To: design team
Subject: kick-off, autonomous pallet stacker

Our customers run small warehouses and production halls. They have trouble staffing the work of carrying pallets from the line to racks and stacking them one level up. They want a driverless pallet stacker forklift that does this among people on foot. We plan 1,000 a year.

**Work**
- Payload 1,000 kg at a 600 mm load centre; lift 1,600 mm.
- Laden: travel at 1.2 m/s or more, lift at 100 mm/s or more.
- 15 pallets an hour, each carried 60 m, with one full lift each, through an 8-hour shift on one charge.

**What it meets**
- Pallets 1,000 mm wide and 1,200 mm deep, with no bottom boards. Each has two entries 100 mm high, reaching from 75 to 355 mm either side of the middle.
- Dry indoor concrete, with door strips 10 mm high, ramped 1 in 10.
- Our 24 V floor charging plate, 20 mm high, on which it must dock by itself.
- Halls where stock moves daily. Customers will accept no wires in the floor and no reflectors on the walls.

**Limits**
- 1,600 mm long, 950 mm wide and 2,300 mm high at any lift height, because of aisles and doors.
- 800 kg empty, because of mezzanine floors.
- ISO 3691-4 for driverless trucks.

**Money and shop**
- Works cost no more than €12,000.
- We are a plate and sheet-metal fabricator with a small machine shop. There is no money for moulds or casting patterns, and enough for one set of dedicated forming tools.
- Welding hours are our bottleneck, so spend them where they carry load.

Please come back with a layout, the load cases, and an honest list of what still has to be tested.

**Design reasoning**

Sizes are in mm. x = 0 is at the rear faces of the mast columns, with the cabinet toward +x; heights are from the floor.

## Where the load stands

**1. Legs under the forks.** A counterbalanced truck fails on length. With 950 of fork, 1,600 leaves 650 for the body. An axle 100 behind the pallet's face sees 9.81 kN × 0.7 m = 6.9 kN·m. All 800 kg, at most 550 behind that axle, gives back 4.3 kN·m, so it tips. Legs outside a 1,000 pallet break the 950 width. The pallets have no bottom boards, so the legs can lie inside the forks and roll into the entries.

The pallet stops at x = -55, which puts the load centre at -655. The load rollers stand at -735, so the load sits 80 inside the wheelbase and needs no counterweight.

**2. Fork and leg share 90 of height.** Fork tops come down to 90 in a 100 entry. Each fork is a downward-open channel of 6 steel, 158 wide and 75 deep. The leg inside it is 60 high, with its top at 80.

**3. Solid legs.** A box leg needs long seams, and welding is our bottleneck. Each leg is flame-cut from 60 plate, 110 wide. By the mass estimate a load roller carries about 5.3 kN. Beside the rail's notch 69 of width remains: 5,300 × 738 / (69 × 60² / 6) = 94 MPa, ignoring the rail's help. The extra weight fits within 800 kg.

## Lifting 1,600 under a 2,300 door

**4. A single-stage mast.** With the forks down, the carriage's guide plates have their upper stop faces at 372. With 1,600 of lift, 10 more for the chains' stretch and a 15 buffer, the columns end at 1,997. A telescopic mast would add rails and rollers to save height we don't need.

**5. A short ram with chains.** A direct cylinder of 1,600 stroke would stand over 3,200 high when extended. A 50 plunger with 805 stroke lifts a crosshead with two sheaves, and two leaf chains double the movement.
- Chains: (1,000 + about 106 kg of carriage) × 9.81 / 2 = 5.4 kN each, against 33 kN breaking load.
- Oil: 4 × 5.4 kN / 1,963 mm² = 11 MPa, against the pack's 15 MPa.
- Speed: 7 l/min / 1,963 mm² × 2 = 119 mm/s; we rate it at 115.

A check valve holds the load and a burst valve guards the hose.

**6. Guide rollers 300 apart.** The chains pull at x = 11, so the payload's lever is 666. The payload presses each of the four rollers with 9.81 × 666 / 300 / 2 = 10.9 kN. Each rail, a 100 × 45 channel with 14 walls, bends at 3.27 kN·m / 55.7 cm³ = 59 MPa.

**7. Fork roots.** Each fork brings 4.9 kN × 600 = 2.9 kN·m. Two 8 webs double its walls toward the heel, which gives 84 MPa at the lower edge. The fork passes through a 20 heel plate and the 25 carriage plate and is welded on both outer faces, 45 apart.

## Driving and steering in a 241-deep cabinet

**8. One steered drive wheel.** Two driven wheels would need two gearboxes, brakes and large drives. One vertical drive and a 400 W steering motor cost less. A 200 × 70 wheel sweeps a radius of 105, and the bulkhead is 118 from the steering axis. A 230 wheel would sweep 119 and hit it.

**9. Traction.** A 1.5 kW servo through 21:1 gives 93 N·m, or 930 N at the tread, and 1.5 m/s. Laden rolling at 2 % needs 330 N. A door strip adds 10.6 kN × 0.1 = 1.06 kN. Together that is 1.39 kN, inside the 2.3 kN peak, but with 4 kN on the drive wheel it needs a grip of 0.35, and with the 3.0 kN left on a worn tyre 0.46. The softer casters must leave the wheel enough load for that on a dusty floor.

**10. Steering.** Even at the wheel's full 800 kg rating, scrubbing takes at most 0.6 × 7.85 kN × 35 = 165 N·m. The motor gives 1.27 × 40 × 4.2 × 0.89 = 190 N·m. The slewing ring's seat and the steering mount's dowel holes are cut in one set-up, which fixes the gears' centre distance.

**11. Sprung casters.** Two casters steady the front. Each spring is preloaded to 960 N, so most of the front load stays on the drive wheel. Casters and legs share one bought roller, 80 × 80.

## Finding the way among people

**12. Ceiling camera.** Stock moves and the ceiling doesn't. The camera looks up through the mast's head, and a second one looks down over the cabinet.

**13. Three safety scanners.** Two look through open slots at the front, which dry halls allow. The third looks back under the forks, so the truck travels with its forks 200 up and is held to 0.3 m/s at any other height. A contact edge runs round the rim, and two stop buttons sit on the console.

**14. Energy.** Per hour, travel takes about 0.12 kWh and lifting 0.07 kWh. At 55 % efficiency, with 0.1 kWh for electronics, a shift needs about 3.6 kWh. The 24 V, 180 Ah battery holds 4.3 kWh. Sprung shoes 16 above the floor meet the charging plate.

## How each family is made

- **Chassis, carriage and forks:** mostly S355 plate, laser, plasma or flame-cut, bent where needed and welded. The rails are sawn from rolled mast channel; the skirt is S235 and its wheel guards are stainless. Castings would need patterns.
- **Column covers:** 3 S235. Their flanges are 152 long on a base of 106, too deep for the press brake. They are roll-formed, and the one set of forming tools goes here.
- **Covers:** DC01 sheet, 1.5 and 2, laser-cut, bent and rolled at large radii.
- **Brackets:** zinc-plated S235, cut and bent.
- **Sheaves, axles, kingpins, steering gear and pinion:** turned; the gears are hobbed.
- **Crosshead and steering mount:** milled, from C45 and 6061.
- **Bought:** wheel drive, motors, slewing ring, cylinder, power pack, mast rollers, chains, battery, scanners, cameras and controllers.

## Cables that move

The carriage's cable hangs in an energy chain between bulkhead and carriage. The drive's leads arch to a cleat under the battery shelf, near the steering axis. Head cables run down inside the columns. Grommets line the cable holes in bulkhead, deck and shelves.

## Assembly and service

1. Weld and coat the chassis with its mast, the carriage and the covers.
2. Fit load rollers, casters, rear scanner, height encoder and cylinder.
3. Lower the carriage in from above; fit crosshead, chains, keeper and top plates.
4. Mount the wall electrics. Raise the wheel drive from below, then add gear, motor and steering unit.
5. Fit front scanners, charging shoes, power pack, battery and control shelf.
6. Fit cap, head and hood, and last the front panel.

The panel hangs on four pins and comes off after two screws. With cap, chains and crosshead off and the carriage's cable and draw wire freed, the top plates unscrew and the carriage lifts out for its rollers.

## Check against the brief

- **1,000 kg at 600:** missed until the load rollers change, and to be tested. The stresses worked out above are low, but the weld toes at the fork root and at the leg's rail notch need a fatigue test, and side stability at full lift needs a tilt test. Each load roller carries 5.3 of its 5.9 kN, so a pallet whose weight lies more than about 30 off the middle overloads one. Each leg needs a stronger roller or a pair, sized for the worst offset we allow; a pair lengthens the leg's end.
- **Lift 1,600:** met unladen, fork tops from 90 to 1,700. Ram and carriage reach their end stops together, so chain stretch comes off the laden height, which is to be measured. The 10 to spare are for it; without them any stretch would miss 1,600. Beside the pins a chain's plates leave 44 mm², so 1,200 of chain stretches by 5,400 × 1,200 / (44 × 210,000) = 0.7, and the pins' bending and play add to that. The controller slows the lift from 100 before each end by the height encoder, and the end switches back it up.
- **Lift speed:** met, 115 mm/s laden against 100, at 11 of the pack's 15 MPa.
- **Travel speed:** to be tested. The drive gives 1.5 m/s, but only with the forks 200 up, and the laden stopping fields must leave room for 1.2.
- **Pallet entries:** met. Forks span 155 to 313 from the middle, within the entries' 75 to 355, and at 90 are 10 below the deck.
- **Size:** met, 1,413 × 834 × 2,030 at every lift height, against 1,600 × 950 × 2,300.
- **800 kg:** about 680 kg by estimate; to be weighed.
- **Door strips:** missed until the casters change, and then to be tested. With forks raised, the chassis feet stand 15 above the floor. But two casters pressed in by their full 8 carry 2 × (960 + 8 × 160) = 4.5 kN of the front's 5.9 kN, which leaves the drive wheel only 1.4 kN for grip. The caster springs must be softer; their rate has to be worked out against the steadiness they give. Casters trailing 79 behind the drive wheel are pressed in by 79 × 0.1 = 7.9 as it comes off a strip, so their travel must grow by more than the 3 of tyre wear we allow, or a worn drive wheel loses the floor. Fully lowered, the carriage hangs only 10 up, so strips are crossed with forks raised.
- **Charging plate:** to be tested. Skirt and wheel guards end 25 up, 5 over the plate. We allow 3 of tyre wear, which lowers the skirt's front by 3 × 1,108 / 971 = 3.4, so an edge at 22 would hit the plate. The shoes, pressed in by 4 on new tyres, then use 7 of their 8. The legs' undersides are only 20 up, so the controller stops the truck before the plate reaches them, 50 behind the shoes.
- **15 pallets an hour:** to be tested. Of the 240 s for each, 60 m out and back at 1.2 m/s take 100, and lifting and lowering at 115 mm/s take 28. That leaves 112 for starts, turns and creeping under pallets.
- **8-hour shift, navigation, ISO 3691-4:** to be tested.
- **Tooling:** met; no moulds or patterns, one forming set.
- **1,000 a year, welding hours:** not yet counted. Solid legs save long seams, but hood, cap and head are welded too.
- **€12,000:** not costed. Solid legs, one ram, one drive wheel and the shared roller serve it.

A weak spot that stays open:
- The crosshead has no guide of its own. With one chain slack, the other pulls 2 × 10.8 kN at 57 from the ram's axis and bends the plunger with 1.2 kN·m. Whether the cylinder's gland takes that has to be worked out before release; if it doesn't, the crosshead needs a guide that stays clear of the carriage's upper rollers, which pass it on the way up.

Another:
- The parking brake gives 8 × 21 / 0.1 = 1.7 kN. With about 4 kN on the drive wheel, that needs a grip of 0.42, which a dusty floor may not give. A drive tyre worn by 3 presses the casters in by 3 × 1,050 / 971 = 3.2 and leaves the wheel 5.9 - 2 × (0.96 + 3.2 × 0.16) = 3.0 kN, which needs 0.57. We set the scanners' stopping fields from laden braking distances, still to be measured on such a floor with the tyre worn; where an aisle can't spare that room, the controller holds the truck to a lower speed.

The model that follows has neither the stronger load rollers nor the softer casters with more travel yet, and can't be released without them.

design.py (build123d, millimetres) builds the pieces and their assembly, and ends with product, the parts list, where each made piece names the folder of its shop programs. Its other words: bodies: what moves as one, the first standing still; joins: how the copies of a body hold; joints: a tree, each at 0 in the pose drawn; stops: copies that meet at the end of a range; couples: gears, screws, belts and cables; rolls: how it runs on the floor; springs: their two ends; cables: drawn only; order: each copy with the way it comes from, and how far; show: about six seconds of the product at work; along: threaded on before the wire is fixed; carries: the load of its use; yearly: how many are made in a year; spec: the ratings, loads, sizes and flows of such a product; drives: what moves each axis; tools: tool points with their payload; unit: two parts of one bought reducer or screw. Part 1 of 4:

FILE: design.py
"""Autonomous pallet stacker, 1000 kg, 1600 lift. The cabinet points to +x, the forks to -x; x = 0 at the columns' rear faces."""

from functools import cache
from math import acos, asin, cos, degrees, pi, radians, sin, tan

from build123d import *


PITCH = {3: 0.5, 4: 0.7, 5: 0.8, 6: 1, 8: 1.25, 10: 1.5, 12: 1.75}
CLEAR = {3: 3.4, 4: 4.5, 5: 5.5, 6: 6.6, 8: 9, 10: 11, 12: 13.5}
CLINCH = {4: (5.4, 7.9, 2), 5: (6.4, 8.7, 2), 6: (8.7, 11, 4)}  # shank, body and height of the self-clinching nuts
SUNK = 2.24  # head of a countersunk screw ISO 10642, in diameters
END_THREAD = {8: 17, 10: 21}  # depth of the tapped holes in shaft ends
PLATE_T, WALL_T, SKIN_T, BRACKET_T = 20, 8, 2, 3  # stock thicknesses
TIGHT = 0.02  # by which the seat of a bearing or dowel is smaller
SLIP, SLOT_OVER = 0.02, 2  # by which the hole for a dowel's free end is larger, and a dowel's slot is longer than wide
LEAD = 0.5  # lead-in chamfer of bores and shaft ends
BREAK = 0.3  # chamfer of the cut edges that a hand meets
SIDES = (-1, 1)

# Chassis
GROUND, SKIRT_Z = 22, 25  # ground clearance, and the skirt's lower edge, which clears the charging plate on worn tyres too
DECK_Z, DECK_T, DECK_X = 110, 30, -3
LEG_TOP = DECK_Z - DECK_T
CREASE_X = 132  # where rim and skirt begin to draw in
RIM_X, RIM_Y, RIM_ANGLE, RIM_R, EDGE_T, EDGE_R = 405, 415, 17, 170, 10, 3
SKIRT_X, SKIRT_Y, SKIRT_ANGLE, SKIRT_R, SKIRT_T = 373, 400, 20, 150, 6
NOTCH_Y0, NOTCH_Y1, NOTCH_Z, GUARD_L = 75, 268, 53, 43
FOOT_Z, FOOT_H, FOOT_RAMP = 15, 25, (14, 8)  # the lowest part of the carriage's edge stands on the chassis, so that the forks come down to 90, and clears sills
LEG_Y, LEG_GAP, LEG_X0 = 234, 90, -762
LOAD_X = -735  # load roller axle
LEG_T, LEG_W, LEG_HEAD_X, LEG_X1, ROOT_X, ROOT_Y = 60, 110, -670, 160, 20, 140  # solid legs; their roots widen inward
LEG_Z = LEG_TOP - LEG_T
WELL_X = 90  # front of the room that the carriage sweeps
SEAT_Z = GROUND + DECK_T
BULK_X, CAB_Y, CAB_X, CAB_Z = 110, 370, 201, 1297
INNER_X, INNER_Y = BULK_X + WALL_T, CAB_Y - WALL_T
FRONT_X, FRONT_ANGLE, FRONT_R = 359, 33, 128
DRIVE_Z, GUSSET_Y, SHELF_Z, TRAY_Z = 285, 130, 717, 1012  # upper faces of drive plate, battery shelf and control shelf
DRIVE_UNDER = DRIVE_Z - PLATE_T
RISER, RISER_D, RIGHT_RISER, RIGHT_RISER_D = (160, 332), 46, (146, -335), 30  # cable ways through deck and drive plate
SHELF_SLOTS, SHELF_SLOT = [(167, s * 329) for s in SIDES], (84, 50)  # and through the battery shelf

# Mast
COL_D, COL_Y0, COL_Y1, COL_T, COL_TOP = 106, 250, 402, 3, 1997
RAIL_W, RAIL_H, RAIL_T = 100, 45, 14  # mast rollers come in graded diameters, and are picked to leave 0.5 in this track of 72
RAIL_SCREWS = [(s * 43, y) for s in SIDES for y in (9, 35)]  # hold the top plates; from the middle of the rail's back
MAST_X = COL_D / 2
DUCT_Y, DUCT_Z, DUCT_TOP = 325, (DECK_Z + COL_TOP) / 2, 1910  # cable holes of the columns
COL_HOLES, COL_L, DUCT_D, DUCT_PITCH = (DUCT_Z - DUCT_TOP, 0, DUCT_TOP - DUCT_Z), COL_TOP - DECK_Z - 2, 30, 7
BEAM_H, LOW_BEAM_Z, ANCHOR_BEAM_Z, TIE_Z = 100, 295, 600, 1875
BRIDGE_Z, BRIDGE_X, STRAP_Y = ANCHOR_BEAM_Z + BEAM_H, 65, 50
LOW_SWITCH_Z, HIGH_SWITCH_Z = 325, 1955
LID_STUDS, LINER_SCREW_Y = [(s * 25, 212) for s in SIDES], 150  # the studs from the middle of the mast

# Lift
LIFT, TRAVEL = 1610, 30  # the lift has 10 to spare for the chains' stretch
BARREL_D, BARREL_BORE, PLUNGER_D, BARREL_TOP, PORT_Z = 65, 56, 50, 945, 510
HEAD_Z0, HEAD_Z1, HEAD_W, HEAD_D, SHEAVE_Z = 957, 1049.5, 78, 50, 1000  # crosshead, ram down
HEAD_SOCKET = (30, 21)  # for the plunger's spigot
SHEAVE_Y, SHEAVE_W, SHEAVE_R, CHAIN_R = 41, 46, 48, 42
SHEAVE_BEARING, ROLLER_BEARING = (25, 36.6, 62, 17), (25, 33.6, 52, 15)  # bore, inner ring, outside and width of 6305 and 6205
CHAIN_Y, CHAIN_D, CHAIN_W = 57, 12, 17.4  # leaf chain LH0834
KEEPER_W, KEEPER_ANGLE, KEEPER_SKIRT, KEEPER_SCREWS = 144, 60, 32, [(0, s * 25) for s in SIDES]
ANCHOR_D, ANCHOR_H, ANCHOR_STUD, ANCHOR_PIN, STUD_PIN_Z = 25, 30, 72, 24, -66
COMB_SLOT, COMB_PITCH, COMB_DEPTH, CHAIN_PIN_D, CHAIN_PIN_HOLE = 2.3, 4.3, 13, 5.09, 5.2  # clevis ISO 4347 for the three inner plates of LH0834
CHAIN_SPLIT, STUD_SPLIT = 1.6, 2.5  # split pins ISO 1234
TAKE_UP = (30, 30, 16, 16)  # the anchors stand this far off bridge and lugs, so that worn chains can be drawn up
BUFFER_X, BUFFER_D, BUFFER_H = 12, 20, 15
CORD_D, LOOP_D, MAST_LUG, CARRIAGE_LUG = 6, 14, (200, 1000), (112, 190)  # the carriage's cable, its energy chain, and (y, z) of that chain's ends

# Carriage, forks down
HEEL_X, BACK_Y, BACK_Z0, BACK_Z1, BAND_W, BAND_T, BAND_R, BAND_EDGE = -35, 417, 10, 373, 28, 6, 20, 2.5
BACK_T = 25
BACK_X = HEEL_X + BACK_T
FORK_Z, FORK_W, FORK_H, FORK_T, FORK_R = 90, 158, 75, 6, 8  # the bend's radius
FORK_NOTCH = (FORK_W / 2 + 0.5, FORK_R + FORK_T)  # half width and corner radius of the notches that the forks are welded into
NOSE_X, TIP_X, TIP_T, TIP_SCREW_Y = -830, -1008, 3, 56
TIP_Z = FORK_Z - (FORK_H + FORK_T - TIP_T) / 2
RIB_Y, CLIPS_X, CLIP_Y, CLIP_Z = 25, (-740, -520, -300, -80), FORK_W / 2 - FORK_T, TIP_Z + 14  # ribs in the noses, clips of the tips' leads
WEB_T, WEB_X, WEB_TAPER = 8, -435, 100  # webs that double the forks' walls toward the heel
FACE_X, HEEL_W, HEEL_TOP = HEEL_X - PLATE_T, 228, 160  # a heel plate doubles the carriage plate round each fork; the pallet stands against it
WINDOW_X, WINDOW_L, WINDOW_W = -740, 90, 100
CHEEK_Y, CHEEK_X, CHEEK_Z0, CHEEK_Z1 = 236, 87.5, LEG_TOP + BUFFER_H, COL_TOP - BUFFER_H - LIFT  # the heights at which it meets the buffers
CHEEK_NECK, CHEEK_END = 24, 30  # from there forward it reaches so far beyond each roller's axis
LAND_Z = LOW_SWITCH_Z - 25  # above this the cheek's edge stands out as the lift switches' target, so that the low one sees only the last 25 of the way down
GUIDE_Z, GUIDE_D, STUB_D = (50, 350), 71.5, 35
LUG_Z, EYE, BOX_AT = 92, (76, LAND_Z + 15), (155, 180)
HEEL_SWITCH = (185, FORK_Z + 25)  # looks at the edge of a pallet's deck, which is 44 thick in EN 13698
HEEL_SIGHT = 16  # the hole in the heel plate that it looks through
CORD_X = (BACK_X + BULK_X) / 2

# Rollers and casters
ROLLER_D, ROLLER_W, TREAD_T, AXLE_D = 80, 80, 8, 20  # the load rollers reach down to the floor that the casters stand on
END_PLAY = 0.3  # on each side of a roller
CASTER_X, CASTER_Y, TRAIL, YOKE_Z, YOKE_T = 290, 182, 25, 95, 6
KINGPIN_D, KINGPIN_TOP, SPRUNG = 25, 269.1, 8
THRUST_Z, CUP_Z, SPRING_Z0, SPRING_Z1, SPRING_D, SPRING_WIRE, SPRING_FREE = 101, 112, 118, 195, 50, 8, 83
SPRING_COILS, SPIGOT_R = 3.5, SPRING_D / 2 - SPRING_WIRE - 0.5  # 160 N/mm, and 960 N as fitted
HOUSING_Z0, HOUSING_Z1, HOUSING_PCD, HOUSING_PILOT, BUSH_D, BUSH_L = 185, 269, 62, 40, 28, 20

# Drive and steering
STEER_X, WHEEL_D, WHEEL_W, SWING_R = 236, 200, 70, 118  # the wheel stands far enough back to steer inside the cabinet
AXLE_Z = WHEEL_D / 2
SLEW_D, SLEW_H, SLEW_PILOT = 210, 25, 2  # the slewing ring sits in a recess of the drive plate
CASE_Z, NECK_D, NECK_Z, LAY_Y, HUB_PCD = DRIVE_UNDER + SLEW_PILOT - SLEW_H, 90, 300, 58, 66
HELICAL, BEVEL = 3, 7  # ratios of the wheel drive
SLEW_IN, SLEW_OUT, NECK_PCD, MOTOR_PCD, MOTOR_PILOT = 115, 187, 66, 130, 95  # bolt circles, and the 110 servo frame
MODULE, GEAR_TEETH, PINION_TEETH, BACKLASH, GEAR_Z, GEAR_H = 2.5, 84, 20, 0.15, 297, 25
PINION_Y = MODULE * (GEAR_TEETH + PINION_TEETH) / 2
PINION_H, MOUNT_H, MOUNT_W, MOUNT_T, MOUNT_FOOT = 41, 60, 116, 10, 16
MOUNT_Y0, MOUNT_Y1, MOUNT_STEP = -54, 35, -26  # from the pinion's axis
MOUNT_SCREWS = [(s * 50, y) for s in SIDES for y in (-16, 24)]
MOUNT_DOWELS, MOUNT_DOWEL_DEPTH = [(s * 50, 4) for s in SIDES], 12  # the first places the mount, the second clocks it in a slot
PLANET_PILOT, PLANET_PCD, HOME, HOME_NOSE = 60, 70, (26, -44), 16
STOP_R, STOP_D, STEER_RANGE = 68, 16, 90
MOTOR_Z = GEAR_Z + GEAR_H

# Covers
PANEL_Z0, PANEL_Z1, PANEL_T, PANEL_R, PANEL_GAP, LAP = 146, 1069, 1.5, 35, 0.5, 38
TAB_X, TAB_Y, EAR_X, EARS_Z, SCAN_BAND_Z = 336, 130, 186, (335, 960), DECK_Z + 1.5
SCAN_Z, SCAN_H, SCAN_Y, SCAN_POST = 120, 20, 152, 8  # a safety scanner may have no pane before it, so the black band has two open slots
BAFFLE_Y, BAFFLE_ANGLE, BAFFLE_H, BAFFLE_FLANGE = 221, 50, 34, 30  # the slots' back walls pass between scanner and caster spring
SLOPE, POD_X, POD_Y, POD_Z, POD_H, POD_L = 49, 113, 146, 1318, 22, 150
SCREEN_U, SCREEN_W, SCREEN_H, STOP_U, STOP_Y = 70, 268, 132, 66, 284  # u runs down the console
CLAMP_Y, CLAMP_U = 120, 35
HOOD_SCREWS = [(y, 1278) for y in (-170, 0, 170)]
CAP_X0, CAP_X1, CAP_X2, CAP_Y, CAP_Y2, CAP_Z0, CAP_Z1, RECESS_Y = -4, 104, 215, 417, 205, 1816, 2007, 200
NOSE_X0, NOSE_X1, NOSE_Y, NOSE_TOP, CHIN_Y, CHIN_Z0, CHIN_Z1, LIP_X = 90, 245, 164, 2030, 124, 1908, 1949, 217  # sensor head
CHIN_X, CHIN_R = (LIP_X + NOSE_X1 - SKIN_T) / 2, 12
HEAD_SCREWS, CAMERA, LAMP_Y, CAP_HOLE = [(122, s * 120) for s in SIDES], (160, 1950), 90, (60, 1974)

TRACTION_DRIVE, STEERING_DRIVE, CONTACTOR, FUSE = (272, 440), (-135, 600), (282, 590), (282, 672)
ISOLATOR = (160, 1200)  # (x, z) on the cabinet's left side
FUSE_BOX, RADIO, ANTENNA, FAN, SPEAKER, ENCODER = (192, 440), (0, 1130), (-130, 1240), (160, 1170), (-160, 1170), (-190, 160)
COMPUTER, SAFETY, CONVERTER, BOARD = (225, 10), (215, 160), (215, 225), (220, -175)
PACK, PACK_SCREWS_X, PACK_SCREWS = (190, -270), (152, 186), [(-180, PORT_Z + s * 25) for s in SIDES]
BATTERY_X, BATTERY, BATTERY_SCREWS = 224, (200, 540, 270), [(x, s * 285) for x in (-60, 50) for s in SIDES]
SCANNER, SCANNER_Z, SCANNER_SCREWS = (255, 270), 193, [(-66, s * 14) for s in SIDES]
REAR_SCANNER, REAR_SCANNER_Z = (31, -146), SCANNER_Z + LOW_BEAM_Z - DRIVE_UNDER  # under the low beam; it looks out under the lifted forks
CHARGER, CHARGER_H, SHOE_Z, SHOE_STROKE, SHOE_PITCH = (240, 300), 56, 16, 8, 18  # a floor plate 20 high passes under the skirt and presses the shoes in by 4
EDGE_X = 85  # the safety edge's lead goes in here
TRAY_Y, TRAY_SCREWS = 262, [(y, TRAY_Z + 24) for y in (-240, -110, 110, 240)]
BOARD_L, BOARD_W, BOARD_T, STANDOFF = 120, 80, 1.6, 10
SOCKETS = {"supply": (-42, 32), "can": (-28, 32), "enable": (-14, 32), "low switch": (14, 32), "high switch": (29, 32), "lamp": (43, 32),
           "carriage": (-38, -32), "battery": (-17, -32), "pump": (14, -32), "valve": (28, -32), "fan": (42, -32)}  # on the board
CLEAT, LOOP_Z, LEAD_PITCH = (STEER_X, 40), 680, 12  # the motor's leads arch to a cleat by the steering axis
HOSE_Y, HOSE_D, CORD_HOLE, WIRE_HOLE, SCANNER_HOLE = -70, 12.5, (MAST_LUG[0], 1065), (-160, 235), (REAR_SCANNER[1], REAR_SCANNER_Z - 18)  # holes in the bulkhead
MAIN_D, PUMP_D, CHARGE_D = 13, 11, 10  # leads of 50, 35 and 25 mm2
LANES = {"charge +": (150, 341, CHARGE_D), "charge -": (164, 346, CHARGE_D), "pilot": (168, 332, 4), "edge": (143, 331, 4), "left scanner": (177, 339, 6), "low switch": (134, 333, 4),
         "drives": (188, 341, 6), "contactor": (157, 329, 4), "control +": (169, 321, 4), "control -": (180, 329, 4), "battery +": (152, 314, MAIN_D), "battery -": (195, 320, MAIN_D),
         "right scanner": (153, -335, 6), "rear scanner": (146, -343, 6), "encoder": (138, -334, 5),
         "pump": (192, -336, 4), "valve": (182, -339, 4), "pressure": (172, -343, 4)}  # x, y and diameter of the rising cables
WIRE_Y = -CHEEK_Y + PLATE_T / 2 + 14  # draw wire of the height encoder


def grid(dx, dy):
    return [(i * dx / 2, j * dy / 2) for i in SIDES for j in SIDES]


def pair(dx, dy):
    return [(s * dx / 2, s * dy / 2) for s in SIDES]


def circle(pcd, count, start=0):
    return [(pcd / 2 * cos(a), pcd / 2 * sin(a)) for a in (radians(start + 360 * k / count) for k in range(count))]


def about(at, points):
    return [(at[0] + x, at[1] + y) for x, y in points]


# Fixing holes of the bought units, about their middles
TRACTION_HOLES, STEERING_HOLES, CONTACTOR_HOLES, FUSE_HOLES, ISOLATOR_HOLES = grid(90, 154), grid(126, 60), pair(64, 0), pair(96, 0), pair(54, 54)
RADIO_HOLES, FAN_HOLES, SPEAKER_HOLES, ENCODER_HOLES = pair(116, 0), grid(71.5, 71.5), pair(96, 0), pair(0, 76)
COMPUTER_HOLES, SAFETY_HOLES, CONVERTER_HOLES, CHARGER_HOLES, BOX_HOLES = grid(120, 186), pair(116, 0), pair(116, 0), pair(84, 0), pair(0, 62)
CLEAT_HOLES, FUSE_BOX_HOLES = pair(54, 0), pair(0, 96)
BOARD_HOLES = grid(BOARD_L - 10, BOARD_W - 10) + pair(0, BOARD_W - 10)
SCANNER_HOLES, CAMERA_HOLES, DEPTH_HOLES, CAMERA_SCREWS = pair(0, 30), pair(0, 24), pair(0, 84), about((0, CAMERA[1] - 28), pair(28, 0))


# Sketch helpers. A point is (x, y), or (x, y, r) where its corner is rounded.
def path(points):
    """The edges along points."""
    spots, edges = [Vector(*p[:2]) for p in points], []
    last = spots[0]
    for point, before, at, after in zip(points[1:], spots, spots[1:], spots[2:]):
        a, b = (at - before).normalized(), (after - at).normalized()
        reach = point[2] * tan(radians(a.get_angle(b)) / 2) if len(point) > 2 else 0
        if (at - a * reach - last).length > 1e-6:
            edges.append(Edge.make_line(last, at - a * reach))
        if reach:
            edges.append(Edge.make_tangent_arc(at - a * reach, a, at + b * reach))
        last = at + b * reach
    return edges + [Edge.make_line(last, spots[-1])] * ((spots[-1] - last).length > 1e-6)


def outline(points):
    """The face inside points; the first is a sharp corner, or the outline starts between the last and the first."""
    start = [points[0] if len(points[0]) == 2 else tuple((a + b) / 2 for a, b in zip(points[0][:2], points[-1][:2]))]
    face = Face(Wire(path(start + list(points[len(points[0]) == 2:]) + start)))
    return face if face.normal_at().Z > 0 else -face


def turn(before, at, after):
    """1 where a run of points turns left, -1 where it turns right."""
    return 1 if (at[0] - before[0]) * (after[1] - at[1]) > (at[1] - before[1]) * (after[0] - at[0]) else -1


def inset(points, d):
    """The open run of points, moved d to its left."""
    ways = [(Vector(*b[:2]) - Vector(*a[:2])).normalized() for a, b in zip(points, points[1:])]
    normals, moved = [Vector(-w.Y, w.X) for w in ways], []
    for k, (p, a, b) in enumerate(zip(points, normals[:1] + normals, normals + normals[-1:])):
        q = Vector(*p[:2]) + (a + b) * (d / (1 + a.dot(b)))
        moved.append((q.X, q.Y, p[2] - d * turn(*points[k - 1:k + 2])) if len(p) > 2 else (q.X, q.Y))
    return moved


def folded(points, t, r=0):
    """Section of a sheet that lies t to the left of points; r is the inside radius where a corner names none of its own."""
    corners = [p if len(p) > 2 else (*p, r + t * (turn(a, p, b) > 0)) for a, p, b in zip(points, points[1:], points[2:])]
    face = [points[0], *corners, points[-1]]
    return outline(face + inset(face, t)[::-1])


def both_sides(half):
    """The points on the +y side, with their images on the -y side before them."""
    return [(p[0], -p[1], *p[2:]) for p in half[::-1]] + list(half)


def across(half):
    """The points on the +x side, with their images on the -x side before them."""
    return [(-p[0], *p[1:]) for p in half[::-1]] + list(half)


def bow(x0, y0, x1, angle, r):
    """Half of a front in plan: it draws in from (x0, y0) at the angle, and rounds into the flat at x1."""
    return [(x1, y0 - (x1 - x0) * tan(radians(angle)), r), (x0, y0)]


def teeth(count):
    """Outline of an involute spur gear of 20 degrees, with a tooth on +x."""
    pitch, pressure = MODULE * count / 2, radians(20)
    base, tip, root = pitch * cos(pressure), pitch + MODULE, pitch - 1.25 * MODULE
    involute = lambda a: tan(a) - a
    half = lambda r: (pi * MODULE / 2 - BACKLASH) / (2 * pitch) + involute(pressure) - involute(acos(min(base / r, 1)))
    low, edges = max(base, root), []
    for k in range(count):
        spot = lambda r, a: Vector(r * cos(2 * pi * k / count + a), r * sin(2 * pi * k / count + a))
        for s in SIDES:
            edges.append(Edge.make_spline([spot(r, s * half(r)) for r in (low + (tip - low) * f for f in (0, 0.2, 0.55, 1))]))
            if low > root:
                edges.append(Edge.make_line(spot(root, s * half(low)), spot(low, s * half(low))))
        edges.append(Edge.make_three_point_arc(spot(tip, -half(tip)), spot(tip, 0), spot(tip, half(tip))))
        edges.append(Edge.make_three_point_arc(spot(root, half(low)), spot(root, pi / count), spot(root, 2 * pi / count - half(low))))
    return Face(Wire(edges))


# Features, used inside BuildPart
def block(x0, x1, y0, y1, z0, z1, mode=Mode.ADD):
    with Locations((x0, y0, z0)):
        Box(x1 - x0, y1 - y0, z1 - z0, align=Align.MIN, mode=mode)


def boss(d, z0, z1, points=((0, 0),), on=Plane.XY, mode=Mode.ADD):
    """Round bosses from z0 to z1 along the normal of the plane."""
    with Locations(*[on.location * Pos(x, y, (z0 + z1) / 2) for x, y in points]):
        Cylinder(d / 2, z1 - z0, mode=mode)


def holes(d, z0, z1, points=((0, 0),), on=Plane.XY):
    boss(d, z0, z1, points, on, Mode.SUBTRACT)


def tapped(d, depth, points, on):
    """Blind tapped holes under the plane, drilled three pitches deeper."""
    holes(d, -depth, 0, points, on)
    holes(round(d - PITCH[d], 1), -depth - 3 * PITCH[d], 0, points, on)


def spun(profile, on=Plane.XY, mode=Mode.ADD):
    """Revolves (radius, height) points about the normal of the plane."""
    revolve(on.location * Plane.XZ.location * outline(profile), Axis(on.origin, on.z_dir), mode=mode)


def lead_in(d, on, points=((0, 0),)):
    """Chamfers the mouths of bores that lie under the plane."""
    for x, y in points:
        spun([(0, 0), (d / 2 + LEAD, 0), (d / 2, -LEAD), (0, -LEAD)], Plane(on.location * Pos(x, y)), Mode.SUBTRACT)


def countersunk(d, depth, points, on):
    """Holes under the plane for screws ISO 10642."""
    holes(CLEAR[d], -depth, 0, points, on)
    for x, y in points:
        spun([(0, 0), (SUNK * d / 2, 0), (0, -SUNK * d / 2)], Plane(on.location * Pos(x, y)), Mode.SUBTRACT)


def dowel_slot(d, z0, z1, at, angle=0):
    """A slot that holds a dowel d across, and leaves it free along the angle."""
    width = d + 2 * SLIP
    with BuildSketch(Plane.XY.offset(z0)) as slot:
        with Locations(at):
            SlotCenterToCenter(SLOT_OVER, width, rotation=angle)
    extrude(slot.sketch, z1 - z0, mode=Mode.SUBTRACT)


def break_edges(blank, t, size, holes_too=False):
    """Chamfers the cut edges on both faces of a sheet or plate t thick, or both ends of a section t long; round holes only if asked. A size of 0 leaves it as cut."""
    normals = {}
    for face in blank.faces():
        for edge in face.edges():
            normals.setdefault(edge, []).append(face.normal_at(edge @ 0.5))
    if size:
        chamfer([e for e, n in normals.items() if n[0].get_angle(n[-1]) > 60 and (holes_too or not e.is_closed) and abs(e.length - t) > t / 100], size)


def ring(d0, d1, z0, z1, lead=LEAD):
    """Profile of a ring with broken edges."""
    a, b = d0 / 2, d1 / 2
    return [(a + lead, z0), (b - lead, z0), (b, z0 + lead), (b, z1 - lead), (b - lead, z1), (a + lead, z1), (a, z1 - lead), (a, z0 + lead)]


def pin(d, z0, z1, lead=LEAD):
    """Profile of a pin with lead-ins."""
    return [(0, z0), *ring(0, d, z0, z1, lead)[1:5], (0, z1)]


ALONG_Y = Plane((0, 0, 0), x_dir=(1, 0, 0), z_dir=(0, 1, 0))
UNDER = Plane((0, 0, 0), x_dir=(1, 0, 0), z_dir=(0, 0, -1))
CONSOLE = Plane((CAB_X, 0, CAB_Z), x_dir=(cos(radians(SLOPE)), 0, -sin(radians(SLOPE))), z_dir=(sin(radians(SLOPE)), 0, cos(radians(SLOPE))))

# Plans, each running from the -y side round the front, but the fork tip's from the +y side
RIM = both_sides([bow(CREASE_X, RIM_Y, RIM_X, RIM_ANGLE, RIM_R)[0], (CREASE_X, RIM_Y, 30), (DECK_X, RIM_Y)])
SKIRT = both_sides([*bow(CREASE_X, SKIRT_Y, SKIRT_X, SKIRT_ANGLE, SKIRT_R), (DECK_X, SKIRT_Y)])
FRONT = both_sides(bow(CAB_X + 1.5, CAB_Y - 1, FRONT_X, FRONT_ANGLE, FRONT_R))
CAP = both_sides([(CAP_X2, CAP_Y2, 2 * SKIN_T), (CAP_X1, CAP_Y, 2 * SKIN_T), (CAP_X0, CAP_Y)])
TIP = both_sides([(TIP_X, 33, 27), (-910, 66, 900), (NOSE_X, FORK_W / 2)])[::-1]
SKIRT_ARC = (SKIRT_X - SKIRT_R, SKIRT[3][1] - SKIRT_R * tan(radians(90 - SKIRT_ANGLE) / 2))
GUARD_X = SKIRT_ARC[0] + ((SKIRT_R - SKIRT_T) ** 2 - (NOTCH_Y1 + BRACKET_T - SKIRT_ARC[1]) ** 2) ** 0.5
SHELF = both_sides([bow(CAB_X, INNER_Y - 1, FRONT_X - 7, FRONT_ANGLE, FRONT_R - 7)[0], (CAB_X - 2, INNER_Y), (INNER_X, INNER_Y)])


def on_console(u, n=0):
    """(x, z) of the place u down the console and n above it."""
    spot = CONSOLE.from_local_coords((u, 0, n))
    return spot.X, spot.Z


POD_CORNER = (CAB_X + POD_H / sin(radians(SLOPE)) - (POD_Z - CAB_Z) / tan(radians(SLOPE)), POD_Z)
POD = [on_console(POD_L), (*on_console(POD_L, POD_H), 2 * SKIN_T), (*POD_CORNER, 2 * SKIN_T), (POD_X, POD_Z, 2 * SKIN_T), (POD_X, CAB_Z)]


# ---- Chassis; it is one weldment with the mast
def make_deck():
    with BuildPart() as deck:
        extrude(outline(inset(RIM, EDGE_T)), DECK_T)
        well = [(WELL_X, COL_Y0 - 1, 5), (COL_D, COL_Y0 - 1, 5), (COL_D, COL_Y0 + RAIL_H + 2, 5), (DECK_X - 5, COL_Y0 + RAIL_H + 2)]
        extrude(outline(both_sides(well)), DECK_T, mode=Mode.SUBTRACT)
        with BuildSketch():  # room for the drive and the casters to swing
            with Locations((STEER_X, 0)):
                Circle(SWING_R)
            with Locations((CASTER_X, 0)):
                SlotCenterToCenter(2 * CASTER_Y, 132, rotation=90)
        extrude(amount=DECK_T, mode=Mode.SUBTRACT)
        holes(RISER_D, 0, DECK_T, [RISER])
        tapped(6, 14, about((CHARGER[0], -CHARGER[1]), CHARGER_HOLES), UNDER)
    return deck.part


def make_skirt(edge=BREAK):
    with BuildPart() as skirt:
        extrude(folded(SKIRT, SKIRT_T, 8), LEG_TOP - SKIRT_Z)
        x, y = SKIRT_ARC
        end = asin((NOTCH_Y1 - y) / SKIRT_R)
        for s in SIDES:
            notch = [(x, NOTCH_Y0), (RIM_X, NOTCH_Y0), (RIM_X, y + (RIM_X - x) * tan(end)), (x, y)]
            extrude(outline([(u, s * v) for u, v in notch]), NOTCH_Z - SKIRT_Z, mode=Mode.SUBTRACT)
        block(EDGE_X - 5, EDGE_X + 5, SKIRT_Y - SKIRT_T, SKIRT_Y, LEG_TOP - SKIRT_Z - 20, LEG_TOP, Mode.SUBTRACT)  # lead of the safety edge
        break_edges(skirt, SKIRT_T, edge)
    return skirt.part


def make_wheel_guard():
    with BuildPart() as guard:
        extrude(Plane.XZ * outline([(0, 0), (0, LEG_TOP - SKIRT_Z), (-GUARD_L, LEG_TOP - SKIRT_Z), (-GUARD_L, 0, 3)]), BRACKET_T / 2, both=True)
    return guard.part


def make_foot():
    with BuildPart() as foot:
        x, toe, (run, rise) = HEEL_X + 1, FOOT_Z + FOOT_H, FOOT_RAMP
        side = [(DECK_X, LEG_TOP), (DECK_X, toe, 2), (x, toe, 2), (x, FOOT_Z + rise, 4), (x + run, FOOT_Z, 10), (DECK_X, FOOT_Z, 10), (30, GROUND + 2), (30, LEG_TOP)]
        extrude(Plane.XZ * outline(side), PLATE_T / 2, both=True)
    return foot.part


def make_left_leg(edge=BREAK):
    with BuildPart() as leg:  # forked for its roller; its root has a notch for the rail, and behind that a way for the carriage's cheek
        inner, outer, rail, floor, way = LEG_Y - LEG_W / 2, LEG_Y + LEG_W / 2, MAST_X - RAIL_W / 2, COL_Y0 - 2, CHEEK_Y - PLATE_T / 2 - 4
        prong = [(LEG_HEAD_X + 30, LEG_W / 2, 30), (LEG_HEAD_X, LEG_GAP / 2 + PLATE_T, 30), (LEG_X0, LEG_GAP / 2 + PLATE_T, 6), (LEG_X0, LEG_GAP / 2, 3), (LOAD_X + ROLLER_D / 2 + 8, LEG_GAP / 2, 5)]
        head = [(x, LEG_Y + y, r) for x, y, r in both_sides(prong[::-1])]
        notch = [(rail, outer), (rail, floor, 2), (CHEEK_NECK - 3, floor), (CHEEK_NECK - 3, way, 8), (WELL_X + 1, way, 8), (WELL_X + 1, floor), (rail + RAIL_W + 1, floor, 2), (rail + RAIL_W + 1, outer)]
        extrude(Plane.XY.offset(LEG_Z) * outline([(ROOT_X, ROOT_Y), (rail, inner, 15), *head, *notch, (LEG_X1, outer, 10), (LEG_X1, ROOT_Y, 10)]), LEG_T)
        holes(AXLE_D, 0, CAB_Y, [(LOAD_X, -ROLLER_D / 2)], ALONG_Y)
        holes(8, ROLLER_D / 2, LEG_TOP, about((LOAD_X, LEG_Y), pair(0, LEG_GAP + PLATE_T)))  # M8 set screws
        tapped(6, 10, [(BUFFER_X, CHEEK_Y)], Plane.XY.offset(LEG_TOP))
        break_edges(leg, LEG_T, edge)
    return leg.part


def make_right_leg(edge=BREAK):
    left = make_left_leg(edge)
    with BuildPart() as leg:
        mirror(left, about=Plane.XZ)
    return leg.part


def make_cylinder_seat():
    with BuildPart() as seat:
        block(ROOT_X, WELL_X, -ROOT_Y, ROOT_Y, 0, DECK_T)
        holes(20.5, 0, DECK_T, [(MAST_X, 0)])
    return seat.part


def make_cross_bar():
    with BuildPart() as bar:
        block(0, PLATE_T, -ROOT_Y, ROOT_Y, GROUND, LEG_TOP)
    return bar.part


def make_bulkhead(edge=BREAK):
    with BuildPart() as wall:
        block(0, WALL_T, -INNER_Y, INNER_Y, DECK_Z, CAB_Z - 2 * SKIN_T)
        fixings = {
            6: PACK_SCREWS + TRAY_SCREWS + HOOD_SCREWS,
            5: about(TRACTION_DRIVE, TRACTION_HOLES) + about(STEERING_DRIVE, STEERING_HOLES) + about(CONTACTOR, CONTACTOR_HOLES) + about(FUSE, FUSE_HOLES)
            + about(FUSE_BOX, FUSE_BOX_HOLES) + about(RADIO, RADIO_HOLES) + about(SPEAKER, SPEAKER_HOLES) + about(ENCODER, ENCODER_HOLES),
            4: about(FAN, FAN_HOLES),
            12.5: [ANTENNA],
            DUCT_D: [(HOSE_Y, PORT_Z), (DUCT_Y, DUCT_Z), (-DUCT_Y, DUCT_Z), (CHEEK_Y, LOW_SWITCH_Z)],
            16: [CORD_HOLE, WIRE_HOLE, SCANNER_HOLE],
        }
        for d, points in fixings.items():
            holes(d, 0, WALL_T, points, Plane.YZ)
        with BuildSketch(Plane.YZ):  # grilles of fan and speaker
            with Locations(FAN, SPEAKER):
                with GridLocations(0, 2 * WALL_T + 1, 1, 4):
                    SlotOverall(56, WALL_T + 1)
        extrude(amount=WALL_T, mode=Mode.SUBTRACT)
        break_edges(wall, WALL_T, edge)
    return wall.part


def make_cabinet_side(edge=BREAK):
    with BuildPart() as side:
        top = CAB_Z - SKIN_T
        extrude(Plane.XZ * outline([(BULK_X, DECK_Z), (CAB_X, DECK_Z), (CAB_X, top, 4), (BULK_X, top, 3)]), WALL_T / 2, both=True)
        break_edges(side, WALL_T, edge)
    return side.part


def make_switch_side(edge=BREAK):
    plain = make_cabinet_side(edge)
    with BuildPart() as side:  # the left one carries the isolator and the front panel's screws
        add(plain)
        for d, points in {46: [ISOLATOR], 5: about(ISOLATOR, ISOLATOR_HOLES), CLEAR[6]: [(EAR_X, z) for z in EARS_Z]}.items():
            holes(d, -WALL_T, WALL_T, points, Plane.XZ)
    return side.part


def make_gusset():
    with BuildPart() as gusset:
        extrude(Plane.XZ * outline([(INNER_X, DECK_Z), (195, DECK_Z), (195, DECK_Z + 15), (330, DRIVE_UNDER - 15), (330, DRIVE_UNDER), (INNER_X, DRIVE_UNDER)]), WALL_T / 2, both=True)
    return gusset.part


def make_drive_plate():
    with BuildPart() as plate:
        extrude(outline(SHELF), PLATE_T)
        with BuildSketch():  # the neck's hole, and the arc in which the steering's stop pin runs
            with Locations((STEER_X, 0)):
                Circle(NECK_D / 2 + 5)
                Circle(STOP_R + STOP_D / 2 + 3)
                past = radians(STEER_RANGE + 10)
                Polygon((0, 0), (100 * cos(past), 100 * sin(past)), (-100, 100), (-100, -100), (100 * cos(past), -100 * sin(past)), align=None, mode=Mode.SUBTRACT)
                Circle(NECK_D / 2 + 5)
            with Locations((RISER[0], INNER_Y)):  # left cable way
                SlotCenterToCenter(2 * (INNER_Y - RISER[1]), RISER_D, rotation=90)
        extrude(amount=PLATE_T, mode=Mode.SUBTRACT)
        casters = [(CASTER_X, s * CASTER_Y) for s in SIDES]
        fixings = {
            HOUSING_PILOT: casters,
            RIGHT_RISER_D: [RIGHT_RISER],
            CLEAR[8]: about((STEER_X, 0), circle(SLEW_OUT, 8, 22.5)),
            8: [p for c in casters for p in about(c, circle(HOUSING_PCD, 4, 45))],
            6: about((STEER_X, PINION_Y), MOUNT_SCREWS),
            6 - TIGHT: about((STEER_X, PINION_Y), MOUNT_DOWELS) + [(TAB_X, s * TAB_Y) for s in SIDES],
            5: [p for s in SIDES for p in about((SCANNER[0], s * SCANNER[1]), SCANNER_SCREWS)],
        }
        for d, points in fixings.items():
            holes(d, 0, PLATE_T, points)
        lead_in(HOUSING_PILOT, UNDER, casters)
        holes(SLEW_D, 0, SLEW_PILOT, [(STEER_X, 0)])
        lead_in(SLEW_D, UNDER, [(STEER_X, 0)])
    return plate.part


def make_battery_shelf():
    with BuildPart() as shelf:
        extrude(outline(SHELF), WALL_T)
        holes(8, 0, WALL_T, about((BATTERY_X, 0), BATTERY_SCREWS))
        holes(6, 0, WALL_T, about(CLEAT, CLEAT_HOLES))
        with BuildSketch():
            with Locations(*SHELF_SLOTS):
                SlotOverall(*SHELF_SLOT)
        extrude(amount=WALL_T, mode=Mode.SUBTRACT)
    return shelf.part


# ---- Mast; its rails stand in the legs' notches and are welded there
def make_rail(edge=BREAK):
    with BuildPart() as rail:  # rolled mast channel; its back lies at y = 0, and it opens toward +y
        block(-RAIL_W / 2, RAIL_W / 2, 0, RAIL_H, 0, COL_TOP - LEG_Z)
        block(RAIL_T - RAIL_W / 2, RAIL_W / 2 - RAIL_T, RAIL_T, RAIL_H, 0, COL_TOP - LEG_Z, Mode.SUBTRACT)
        tapped(6, 12, RAIL_SCREWS, Plane.XY.offset(COL_TOP - LEG_Z))
        break_edges(rail, COL_TOP - LEG_Z, edge)
    return rail.part


def make_column():
    with BuildPart() as column:  # laps over the rail and closes it to a box; symmetric about half its height
        extrude(folded([(COL_D, COL_Y0), (COL_D, COL_Y1), (0, COL_Y1), (0, COL_Y0)], COL_T, COL_T), COL_L / 2, both=True)
        holes(DUCT_D, COL_D - COL_T, COL_D, [(DUCT_Y, z) for z in COL_HOLES], Plane.YZ)
    return column.part


def make_low_beam(edge=BREAK):
    with BuildPart() as beam:
        block(0, PLATE_T, -COL_Y0, COL_Y0, LOW_BEAM_Z, LOW_BEAM_Z + BEAM_H)
        holes(12, 0, PLATE_T, [(CHEEK_Y, LOW_SWITCH_Z)], Plane.YZ)
        tapped(5, 11, [(REAR_SCANNER[0] - WELL_X - x, y - REAR_SCANNER[1]) for x, y in SCANNER_SCREWS], UNDER.offset(-LOW_BEAM_Z))
        break_edges(beam, PLATE_T, edge)
    return beam.part


def make_anchor_beam(edge=BREAK):
    with BuildPart() as beam:
        notch = ANCHOR_BEAM_Z + 48
        half = [(30, BRIDGE_Z), (30, notch, 10), (96, notch, 10), (96, BRIDGE_Z), (COL_Y0, BRIDGE_Z), (COL_Y0, ANCHOR_BEAM_Z)]
        extrude(Plane.YZ * outline(across(half)), PLATE_T)
        break_edges(beam, PLATE_T, edge)
    return beam.part


def make_chain_bridge():
    with BuildPart() as bridge:
        extrude(outline(both_sides([(BULK_X, 115), (WELL_X - 5, 115), (BRIDGE_X, 80)])), PLATE_T)
        holes(BARREL_D + 0.2, 0, PLATE_T, [(MAST_X, 0)])
        holes(CLEAR[12], 0, PLATE_T, [(MAST_X + CHAIN_R, s * CHAIN_Y) for s in SIDES])
        tapped(8, 14, [(s * STRAP_Y, 0) for s in SIDES], Plane((BRIDGE_X, 0, PLATE_T / 2), x_dir=(0, 1, 0), z_dir=(-1, 0, 0)))
    return bridge.part


def make_top_tie():
    with BuildPart() as tie:
        block(0, PLATE_T, -COL_Y0, COL_Y0, TIE_Z, TIE_Z + BEAM_H)
        holes(12, 0, PLATE_T, [(CHEEK_Y, HIGH_SWITCH_Z)], Plane.YZ)
        holes(5, 0, PLATE_T, CAMERA_SCREWS, Plane.YZ)
        tapped(6, 12, [(PLATE_T / 2, s * LINER_SCREW_Y) for s in SIDES], UNDER.offset(-TIE_Z))
    return tie.part


TOP_SCREWS = [(x, COL_Y0 + RAIL_H - y) for x, y in RAIL_SCREWS]


def make_top_plate():
    with BuildPart() as plate:  # screwed on, so that the carriage lifts out for its rollers' service; it fits either rail
        x, y = COL_D / 2, LID_STUDS[0][1] - 13
        extrude(outline([(-x, y, 6), (x, y, 6), (x, COL_Y1, 6), (-x, COL_Y1, 6)]), WALL_T)
        holes(6, 0, WALL_T, across([(MAST_X - BUFFER_X, CHEEK_Y)]))
        holes(7.5, 0, WALL_T, LID_STUDS)
        countersunk(6, WALL_T, TOP_SCREWS, Plane.XY.offset(WALL_T))
    return plate.part


def make_cable_lug():
    with BuildPart() as lug:  # about its gland, M12 x 1.5; one on the bulkhead and one on the carriage carry the energy chain
        extrude(outline(both_sides([(-12, 12, 6), (BULK_X - CORD_X, 12)])), WALL_T)
        holes(12, 0, WALL_T)
    return lug.part


# ---- Lift
def make_cylinder_strap():
    with BuildPart() as strap:
        r, x = BARREL_D / 2, BRIDGE_X - MAST_X
        extrude(folded(both_sides([(-r, r, r), (x, r), (x, STRAP_Y + 12)]), BRACKET_T, BRACKET_T), PLATE_T)
        holes(CLEAR[8], 0, x, [(s * STRAP_Y, PLATE_T / 2) for s in SIDES], Plane.YZ)
    return strap.part


def make_crosshead():
    with BuildPart() as head:  # about the sheaves' axis
        z0, z1 = HEAD_Z0 - SHEAVE_Z, HEAD_Z1 - SHEAVE_Z
        block(-HEAD_D / 2, HEAD_D / 2, -HEAD_W / 2, HEAD_W / 2, z0, z1)
        holes(25, -HEAD_W, HEAD_W, on=ALONG_Y)
        holes(HEAD_SOCKET[0], z0, z0 + HEAD_SOCKET[1])
        lead_in(HEAD_SOCKET[0], UNDER.offset(-z0))
        lead_in(25, ALONG_Y.offset(HEAD_W / 2))
        holes(8, -HEAD_D / 2, 0, [(0, 0), (0, z0 + 10)], Plane.YZ)
        tapped(6, 12, KEEPER_SCREWS, Plane.XY.offset(z1))
    return head.part


def make_chain_keeper():
    with BuildPart() as keeper:  # about the sheaves' axis; it stands 1.5 over the chains, so that a slack chain stays in its groove
        r, a = HEAD_Z1 - SHEAVE_Z, radians(KEEPER_ANGLE)
        x = r * tan(a / 2)
        extrude(Plane.XZ * folded(across([(x, r), (x + KEEPER_SKIRT * cos(a), r - KEEPER_SKIRT * sin(a))]), BRACKET_T, BRACKET_T), KEEPER_W / 2, both=True)
        holes(CLEAR[6], r, r + BRACKET_T, KEEPER_SCREWS)
    return keeper.part


SHEAVE_AXLE = pin(24.99, -SHEAVE_Y - SHEAVE_W + 0.5, SHEAVE_Y + SHEAVE_W - 0.5, 1)  # 6305 seats


def make_sheave_axle():
    with BuildPart() as axle:
        spun(SHEAVE_AXLE)
        for end in (Plane.XY, UNDER):
            tapped(10, END_THREAD[10], [(0, 0)], end.offset(SHEAVE_AXLE[-1][1]))
    return axle.part


SHEAVE_GROOVE = (CHAIN_Y - SHEAVE_Y, CHAIN_W + 1.6, CHAIN_R - CHAIN_D / 2)  # middle, width, root
SHEAVE_SEATS = (SHEAVE_BEARING[2] - TIGHT, SHEAVE_BEARING[3], 55, SHEAVE_W)  # for bearings 6305


def seats(d, depth, bore, length):
    """Profile of the hollow of a wheel with a bearing seat at each end."""
    half = [(0, 0), (d / 2 + LEAD, 0), (d / 2, LEAD), (d / 2, depth), (bore / 2, depth)]
    return half + [(r, length - z) for r, z in half[::-1]]


def groove(z, width, root, out):
    """Profile of a groove about z, between two radii."""
    return [(root, z - width / 2), (out, z - width / 2), (out, z + width / 2), (root, z + width / 2)]


def make_sheave():
    with BuildPart() as sheave:
        spun(pin(2 * SHEAVE_R, 0, SHEAVE_W, 1))
        spun(seats(*SHEAVE_SEATS), mode=Mode.SUBTRACT)
        spun(groove(*SHEAVE_GROOVE, SHEAVE_R), mode=Mode.SUBTRACT)
        middle, width, root = SHEAVE_GROOVE
        chamfer([e for e in sheave.edges().filter_by(GeomType.CIRCLE) if e.radius > SHEAVE_R - LEAD and abs(e.arc_center.Z - middle) < width / 2 + LEAD], LEAD)  # the groove's lips
    return sheave.part


SPACER_BORE, SPACER_L, SPACER_R = 25.2, SHEAVE_W - 2 * SHEAVE_BEARING[3], SHEAVE_SEATS[2] / 2 - 0.5
SPACER_END = [(16 - LEAD, 0), (16, LEAD), (16, 2), (SPACER_R - LEAD, 2), (SPACER_R, 2 + LEAD)]


def make_sheave_spacer():
    with BuildPart() as spacer:  # its flange centres it in the sheave until the axle is in
        bore = ring(SPACER_BORE, 2 * SPACER_R, 0, SPACER_L)
        spun([bore[0], *SPACER_END, *[(r, SPACER_L - z) for r, z in SPACER_END[::-1]], *bore[5:]])
    return spacer.part


ANCHOR = [(0, -ANCHOR_STUD), (4.8, -ANCHOR_STUD), (6, 1.2 - ANCHOR_STUD), (6, 0), (ANCHOR_D / 2 - 1, 0), *pin(ANCHOR_D, 0, ANCHOR_H, 1)[2:]]  # M12 stud


def make_chain_anchor():
    with BuildPart() as anchor:  # its comb bears the pin on both sides of each plate of the chain
        spun(ANCHOR)
        with Locations((0, 0, ANCHOR_H)):
            with GridLocations(0, COMB_PITCH, 1, 3):
                Box(ANCHOR_D, COMB_SLOT, 2 * COMB_DEPTH, mode=Mode.SUBTRACT)
        holes(CHAIN_PIN_HOLE, -ANCHOR_D, ANCHOR_D, [(0, ANCHOR_PIN)], Plane.XZ)
        holes(STUD_SPLIT, -ANCHOR_D, ANCHOR_D, [(0, STUD_PIN_Z)], Plane.XZ)
    return anchor.part

# ---- Carriage weldment, forks down
def make_carriage_plate(edge=BREAK):
    with BuildPart() as plate:  # the forks pass through it and their heel plates, and are welded to both outer faces
        y, top, toe, heel = BACK_Y - BAND_T, BACK_Z1 - BAND_T, SKIRT_Y - SKIRT_T - PLATE_T - 5, FOOT_Z + FOOT_H + 3
        gap, bend = FORK_NOTCH
        half = [(LEG_Y - gap, BACK_Z0), (LEG_Y - gap, FORK_Z, bend), (LEG_Y + gap, FORK_Z, bend), (LEG_Y + gap, BACK_Z0), (toe, BACK_Z0), (toe, heel, 4), (y, heel), (y, top, BAND_R - BAND_T)]
        extrude(Plane.YZ * outline(across(half)[1:] + across(half)[:1]), BACK_T)
        holes(12, 0, BACK_T, [(s * HEEL_SWITCH[0], HEEL_SWITCH[1]) for s in SIDES], Plane.YZ)
        tapped(5, 10, about(BOX_AT, BOX_HOLES), Plane.YZ.offset(BACK_T))
        break_edges(plate, BACK_T, edge)
    return plate.part


def make_heel_plate():
    with BuildPart() as plate:  # about the middle of its fork; welded all round, it spreads the fork's moment into the carriage plate
        (gap, bend), low = FORK_NOTCH, FORK_Z - FORK_H
        extrude(Plane.YZ * outline(across([(gap, FORK_Z, bend), (gap, low), (HEEL_W / 2, low), (HEEL_W / 2, HEEL_TOP, 20)])), PLATE_T / 2, both=True)
        holes(HEEL_SIGHT, -PLATE_T, PLATE_T, [(HEEL_SWITCH[0] - LEG_Y, HEEL_SWITCH[1])], Plane.YZ)
    return plate.part


def make_edge_band():
    with BuildPart() as band:  # flat bar with round edges
        extrude(Plane.YZ * folded(across([(BACK_Y, BACK_Z1), (BACK_Y, BACK_Z0)])[::-1], BAND_T, BAND_R - BAND_T), BAND_W)
        fillet([e for e in band.edges() if e.bounding_box().size.X < 1 and e.center().Z > BACK_Z0 + 1], BAND_EDGE)
    return band.part


def make_cheek():
    with BuildPart() as cheek:
        x, z0, z1 = MAST_X + CHEEK_END, GUIDE_Z[0] - CHEEK_END, GUIDE_Z[1] + CHEEK_END
        front = [(x, z0, 15), (x, LAND_Z - 3), (CHEEK_X, LAND_Z), (CHEEK_X, z1, 10)]
        edge = [(BACK_X, CHEEK_Z0), (CHEEK_NECK, CHEEK_Z0, 4), (CHEEK_NECK, z0, 15), *front, (CHEEK_NECK + 8, z1), (CHEEK_NECK, CHEEK_Z1), (BACK_X + 12, CHEEK_Z1), (BACK_X, CHEEK_Z1 - 12)]
        extrude(Plane.XZ * outline(edge), PLATE_T / 2, both=True)
        holes(STUB_D, -PLATE_T, PLATE_T, [(MAST_X, z) for z in GUIDE_Z], Plane.XZ)
        holes(6, -PLATE_T, PLATE_T, [EYE], Plane.XZ)
    return cheek.part


def make_chain_lug():
    with BuildPart() as lug:  # about the anchor's axis
        extrude(outline(both_sides([(18, 17, 10), (BACK_X - MAST_X + CHAIN_R, 26)])), PLATE_T)
        holes(CLEAR[12], 0, PLATE_T)
    return lug.part


def fork_section():
    return across([(FORK_W / 2, FORK_Z, FORK_R + FORK_T), (FORK_W / 2, FORK_Z - FORK_H)])[::-1]


def make_fork(edge=BREAK):
    with BuildPart() as fork:
        extrude(Plane.YZ.offset(NOSE_X) * folded(fork_section(), FORK_T), BACK_X - NOSE_X)
        with BuildSketch(Plane.XY.offset(FORK_Z)):
            with Locations((WINDOW_X, 0)):
                RectangleRounded(WINDOW_L, WINDOW_W, 4)
        extrude(amount=-FORK_T, mode=Mode.SUBTRACT)
        break_edges(fork, FORK_T, edge)
    return fork.part


def make_fork_web():
    with BuildPart() as web:
        low, high = FORK_Z - FORK_H, FORK_Z - FORK_T - FORK_R
        extrude(Plane.XZ * outline([(BACK_X, low), (BACK_X, high), (WEB_X + WEB_TAPER, high), (WEB_X, low + 15, 5), (WEB_X, low)]), WEB_T / 2, both=True)
    return web.part


def make_fork_end():
    with BuildPart() as end:
        extrude(Plane.YZ * outline(inset(fork_section(), FORK_T)), FORK_T)
        holes(CLEAR[6], 0, FORK_T, [(s * TIP_SCREW_Y, TIP_Z) for s in SIDES], Plane.YZ)
        holes(16, 0, FORK_T, [(0, TIP_Z)], Plane.YZ)
    return end.part


def make_nose_plate():
    with BuildPart() as plate:
        extrude(outline(TIP), FORK_T)
    return plate.part


def make_nose_rib():
    with BuildPart() as rib:
        top, sole = FORK_Z - FORK_T, FORK_Z - FORK_H + TIP_T
        extrude(Plane.XZ * outline([(NOSE_X, sole), (NOSE_X, top), (TIP_X + 30, top), (TIP_X + 30, top - 15), (TIP_X + 90, sole)]), FORK_T / 2, both=True)
    return rib.part


def make_nose_sole():
    with BuildPart() as sole:
        extrude(outline(TIP), TIP_T)
    return sole.part


def make_fork_tip():
    with BuildPart() as tip:  # about half its height
        y = TIP_SCREW_Y - 12
        extrude(folded([(NOSE_X, y), *TIP, (NOSE_X, -y)], TIP_T, TIP_T), (FORK_H - FORK_T - TIP_T - 1) / 2, both=True)
        holes(CLINCH[6][0], NOSE_X - TIP_T, NOSE_X, [(s * TIP_SCREW_Y, 0) for s in SIDES], Plane.YZ)
        holes(12, TIP_X, TIP_X + TIP_T, on=Plane.YZ)
    return tip.part


# ---- Rollers and casters
HUB_D = ROLLER_D - 2 * TREAD_T


def make_roller_hub():
    with BuildPart() as hub:  # core of the bought roller, with seats for bearings 6205
        spun(pin(HUB_D, 0, ROLLER_W))
        spun(seats(ROLLER_BEARING[2] - TIGHT, ROLLER_BEARING[3], 46, ROLLER_W), mode=Mode.SUBTRACT)
    return hub.part


def make_roller_tread():
    with BuildPart() as tread:
        r, z0, z1 = ROLLER_D / 2, LEAD, ROLLER_W - LEAD
        spun([(HUB_D / 2, z0), (r, z0, 3), (r, z1, 3), (HUB_D / 2, z1)])
    return tread.part


COLLAR_BORE, COLLAR_T, COLLAR_L, COLLAR_R = 20.1, (LEG_GAP - ROLLER_W) / 2 - END_PLAY, ROLLER_BEARING[3], (ROLLER_BEARING[0] + 0.01) / 2  # a k5 seat
COLLAR = [(COLLAR_R - LEAD, -COLLAR_L), (COLLAR_R, LEAD - COLLAR_L), (COLLAR_R, 0), (16, 0), (16, COLLAR_T - 1.5), (14.5, COLLAR_T)]


def make_roller_collar():
    with BuildPart() as collar:  # pressed into its bearing; the flange's chamfer leads the roller into its fork
        bore = ring(COLLAR_BORE, 2 * COLLAR_R, -COLLAR_L, COLLAR_T)
        spun([bore[0], *COLLAR, *bore[5:]])
    return collar.part


BAR_Y, AXLE_GROOVE = (LEG_GAP + PLATE_T) / 2, (18, 9)  # root and width of the set screws' grooves
LEG_AXLE = pin(AXLE_D - 0.02, -BAR_Y - PLATE_T / 2, BAR_Y + PLATE_T / 2, 1)


def make_leg_axle():
    with BuildPart() as axle:
        spun(LEG_AXLE)
        d, w = AXLE_GROOVE
        for z in (-BAR_Y, BAR_Y):
            spun(groove(z, w, d / 2, AXLE_D), mode=Mode.SUBTRACT)
    return axle.part


YOKE_Y = LEG_GAP / 2 + YOKE_T
CASTER_AXLE = [*pin(25, -YOKE_Y - 4, -YOKE_Y)[:3], (12.5, -YOKE_Y), (AXLE_D / 2 - 0.01, -YOKE_Y), *pin(AXLE_D - 0.02, 0, YOKE_Y + END_PLAY, 1)[3:]]  # its washer seats on its end and leaves the yoke unbent


def make_caster_axle():
    with BuildPart() as axle:
        spun(CASTER_AXLE)
        tapped(8, END_THREAD[8], [(0, 0)], Plane.XY.offset(CASTER_AXLE[-1][1]))
    return axle.part


def make_caster_yoke():
    with BuildPart() as yoke:  # about the kingpin
        z = ROLLER_D / 2
        extrude(Plane.YZ * folded(across([(YOKE_Y, YOKE_Z), (YOKE_Y, z - 18)])[::-1], YOKE_T, 8), 50, both=True)
        side = [(-26, YOKE_Z), (-26, YOKE_Z - 22, 10), (TRAIL - 14, z - 18, 14), (TRAIL + 19, z - 18, 16), (TRAIL + 19, z + 10, 16), (28, YOKE_Z - 22, 10), (28, YOKE_Z)]
        extrude(Plane.XZ * outline(side), YOKE_Y, both=True, mode=Mode.INTERSECT)
        holes(AXLE_D, -YOKE_Y, YOKE_Y, [(TRAIL, z)], Plane.XZ)
        holes(20.3, YOKE_Z - YOKE_T, YOKE_Z)
    return yoke.part


KINGPIN = [*pin(20, YOKE_Z - YOKE_T, YOKE_Z)[:3], (10, YOKE_Z), (20, YOKE_Z), (20, THRUST_Z), (KINGPIN_D / 2 - 0.02, THRUST_Z), *pin(KINGPIN_D - 0.04, 0, KINGPIN_TOP, 1)[3:]]


def make_kingpin():
    with BuildPart() as kingpin:
        spun(KINGPIN)
        tapped(10, END_THREAD[10], [(0, 0)], Plane.XY.offset(KINGPIN_TOP))
    return kingpin.part


CUP_TOP = HOUSING_Z0 - SPRUNG
CUP_BORE, CUP_OUTSIDE = 25.5, [(SPRING_D / 2, CUP_Z), (SPRING_D / 2, SPRING_Z0), (SPIGOT_R, SPRING_Z0), (SPIGOT_R, CUP_TOP - 1), (SPIGOT_R - 1, CUP_TOP)]


def make_spring_cup():
    with BuildPart() as cup:
        spun([(CUP_BORE / 2, CUP_Z), *CUP_OUTSIDE, (CUP_BORE / 2, CUP_TOP)])
    return cup.part


def make_caster_spring():
    with BuildPart() as spring:
        boss(SPRING_D, 0, SPRING_Z1 - SPRING_Z0)
        holes(SPRING_D - 2 * SPRING_WIRE, 0, SPRING_Z1 - SPRING_Z0)
    return spring.part


FLANGE_D, FLANGE_Z, HOUSING_SEATS = 78, DRIVE_UNDER - 10, (BUSH_D - TIGHT, BUSH_L, 26, HOUSING_Z1 - HOUSING_Z0)
HOUSING = [(SPIGOT_R - LEAD, HOUSING_Z0), (SPIGOT_R, HOUSING_Z0 + LEAD), (SPIGOT_R, SPRING_Z1), (23, SPRING_Z1), (23, FLANGE_Z), (FLANGE_D / 2, FLANGE_Z), (FLANGE_D / 2, DRIVE_UNDER),
           (HOUSING_PILOT / 2 - 0.02, DRIVE_UNDER), (HOUSING_PILOT / 2 - 0.02, HOUSING_Z1 - LEAD), (HOUSING_PILOT / 2 - 0.02 - LEAD, HOUSING_Z1)]


def make_caster_housing():
    with BuildPart() as housing:
        spun([(0, HOUSING_Z0), *HOUSING, (0, HOUSING_Z1)])
        spun(seats(*HOUSING_SEATS), Plane.XY.offset(HOUSING_Z0), Mode.SUBTRACT)
        holes(CLEAR[8], FLANGE_Z, DRIVE_UNDER, circle(HOUSING_PCD, 4, 45))
    return housing.part


# ---- Steering
GEAR_BORE, GEAR_SEAT, GEAR_RECESS, GEAR_SCREW_Z = 40, NECK_Z - GEAR_Z, 5, 11
NECK_DOWEL_ANGLE, NECK_DOWEL_Z = 30, NECK_Z - 12  # the neck centres the gear, and one dowel in a radial slot clocks it
NECK_DOWEL = circle(NECK_PCD, 1, NECK_DOWEL_ANGLE)[0]
HOME_TARGET = (HOME[0], PINION_Y + HOME[1])  # going straight, the home switch sees the head of a bolt there
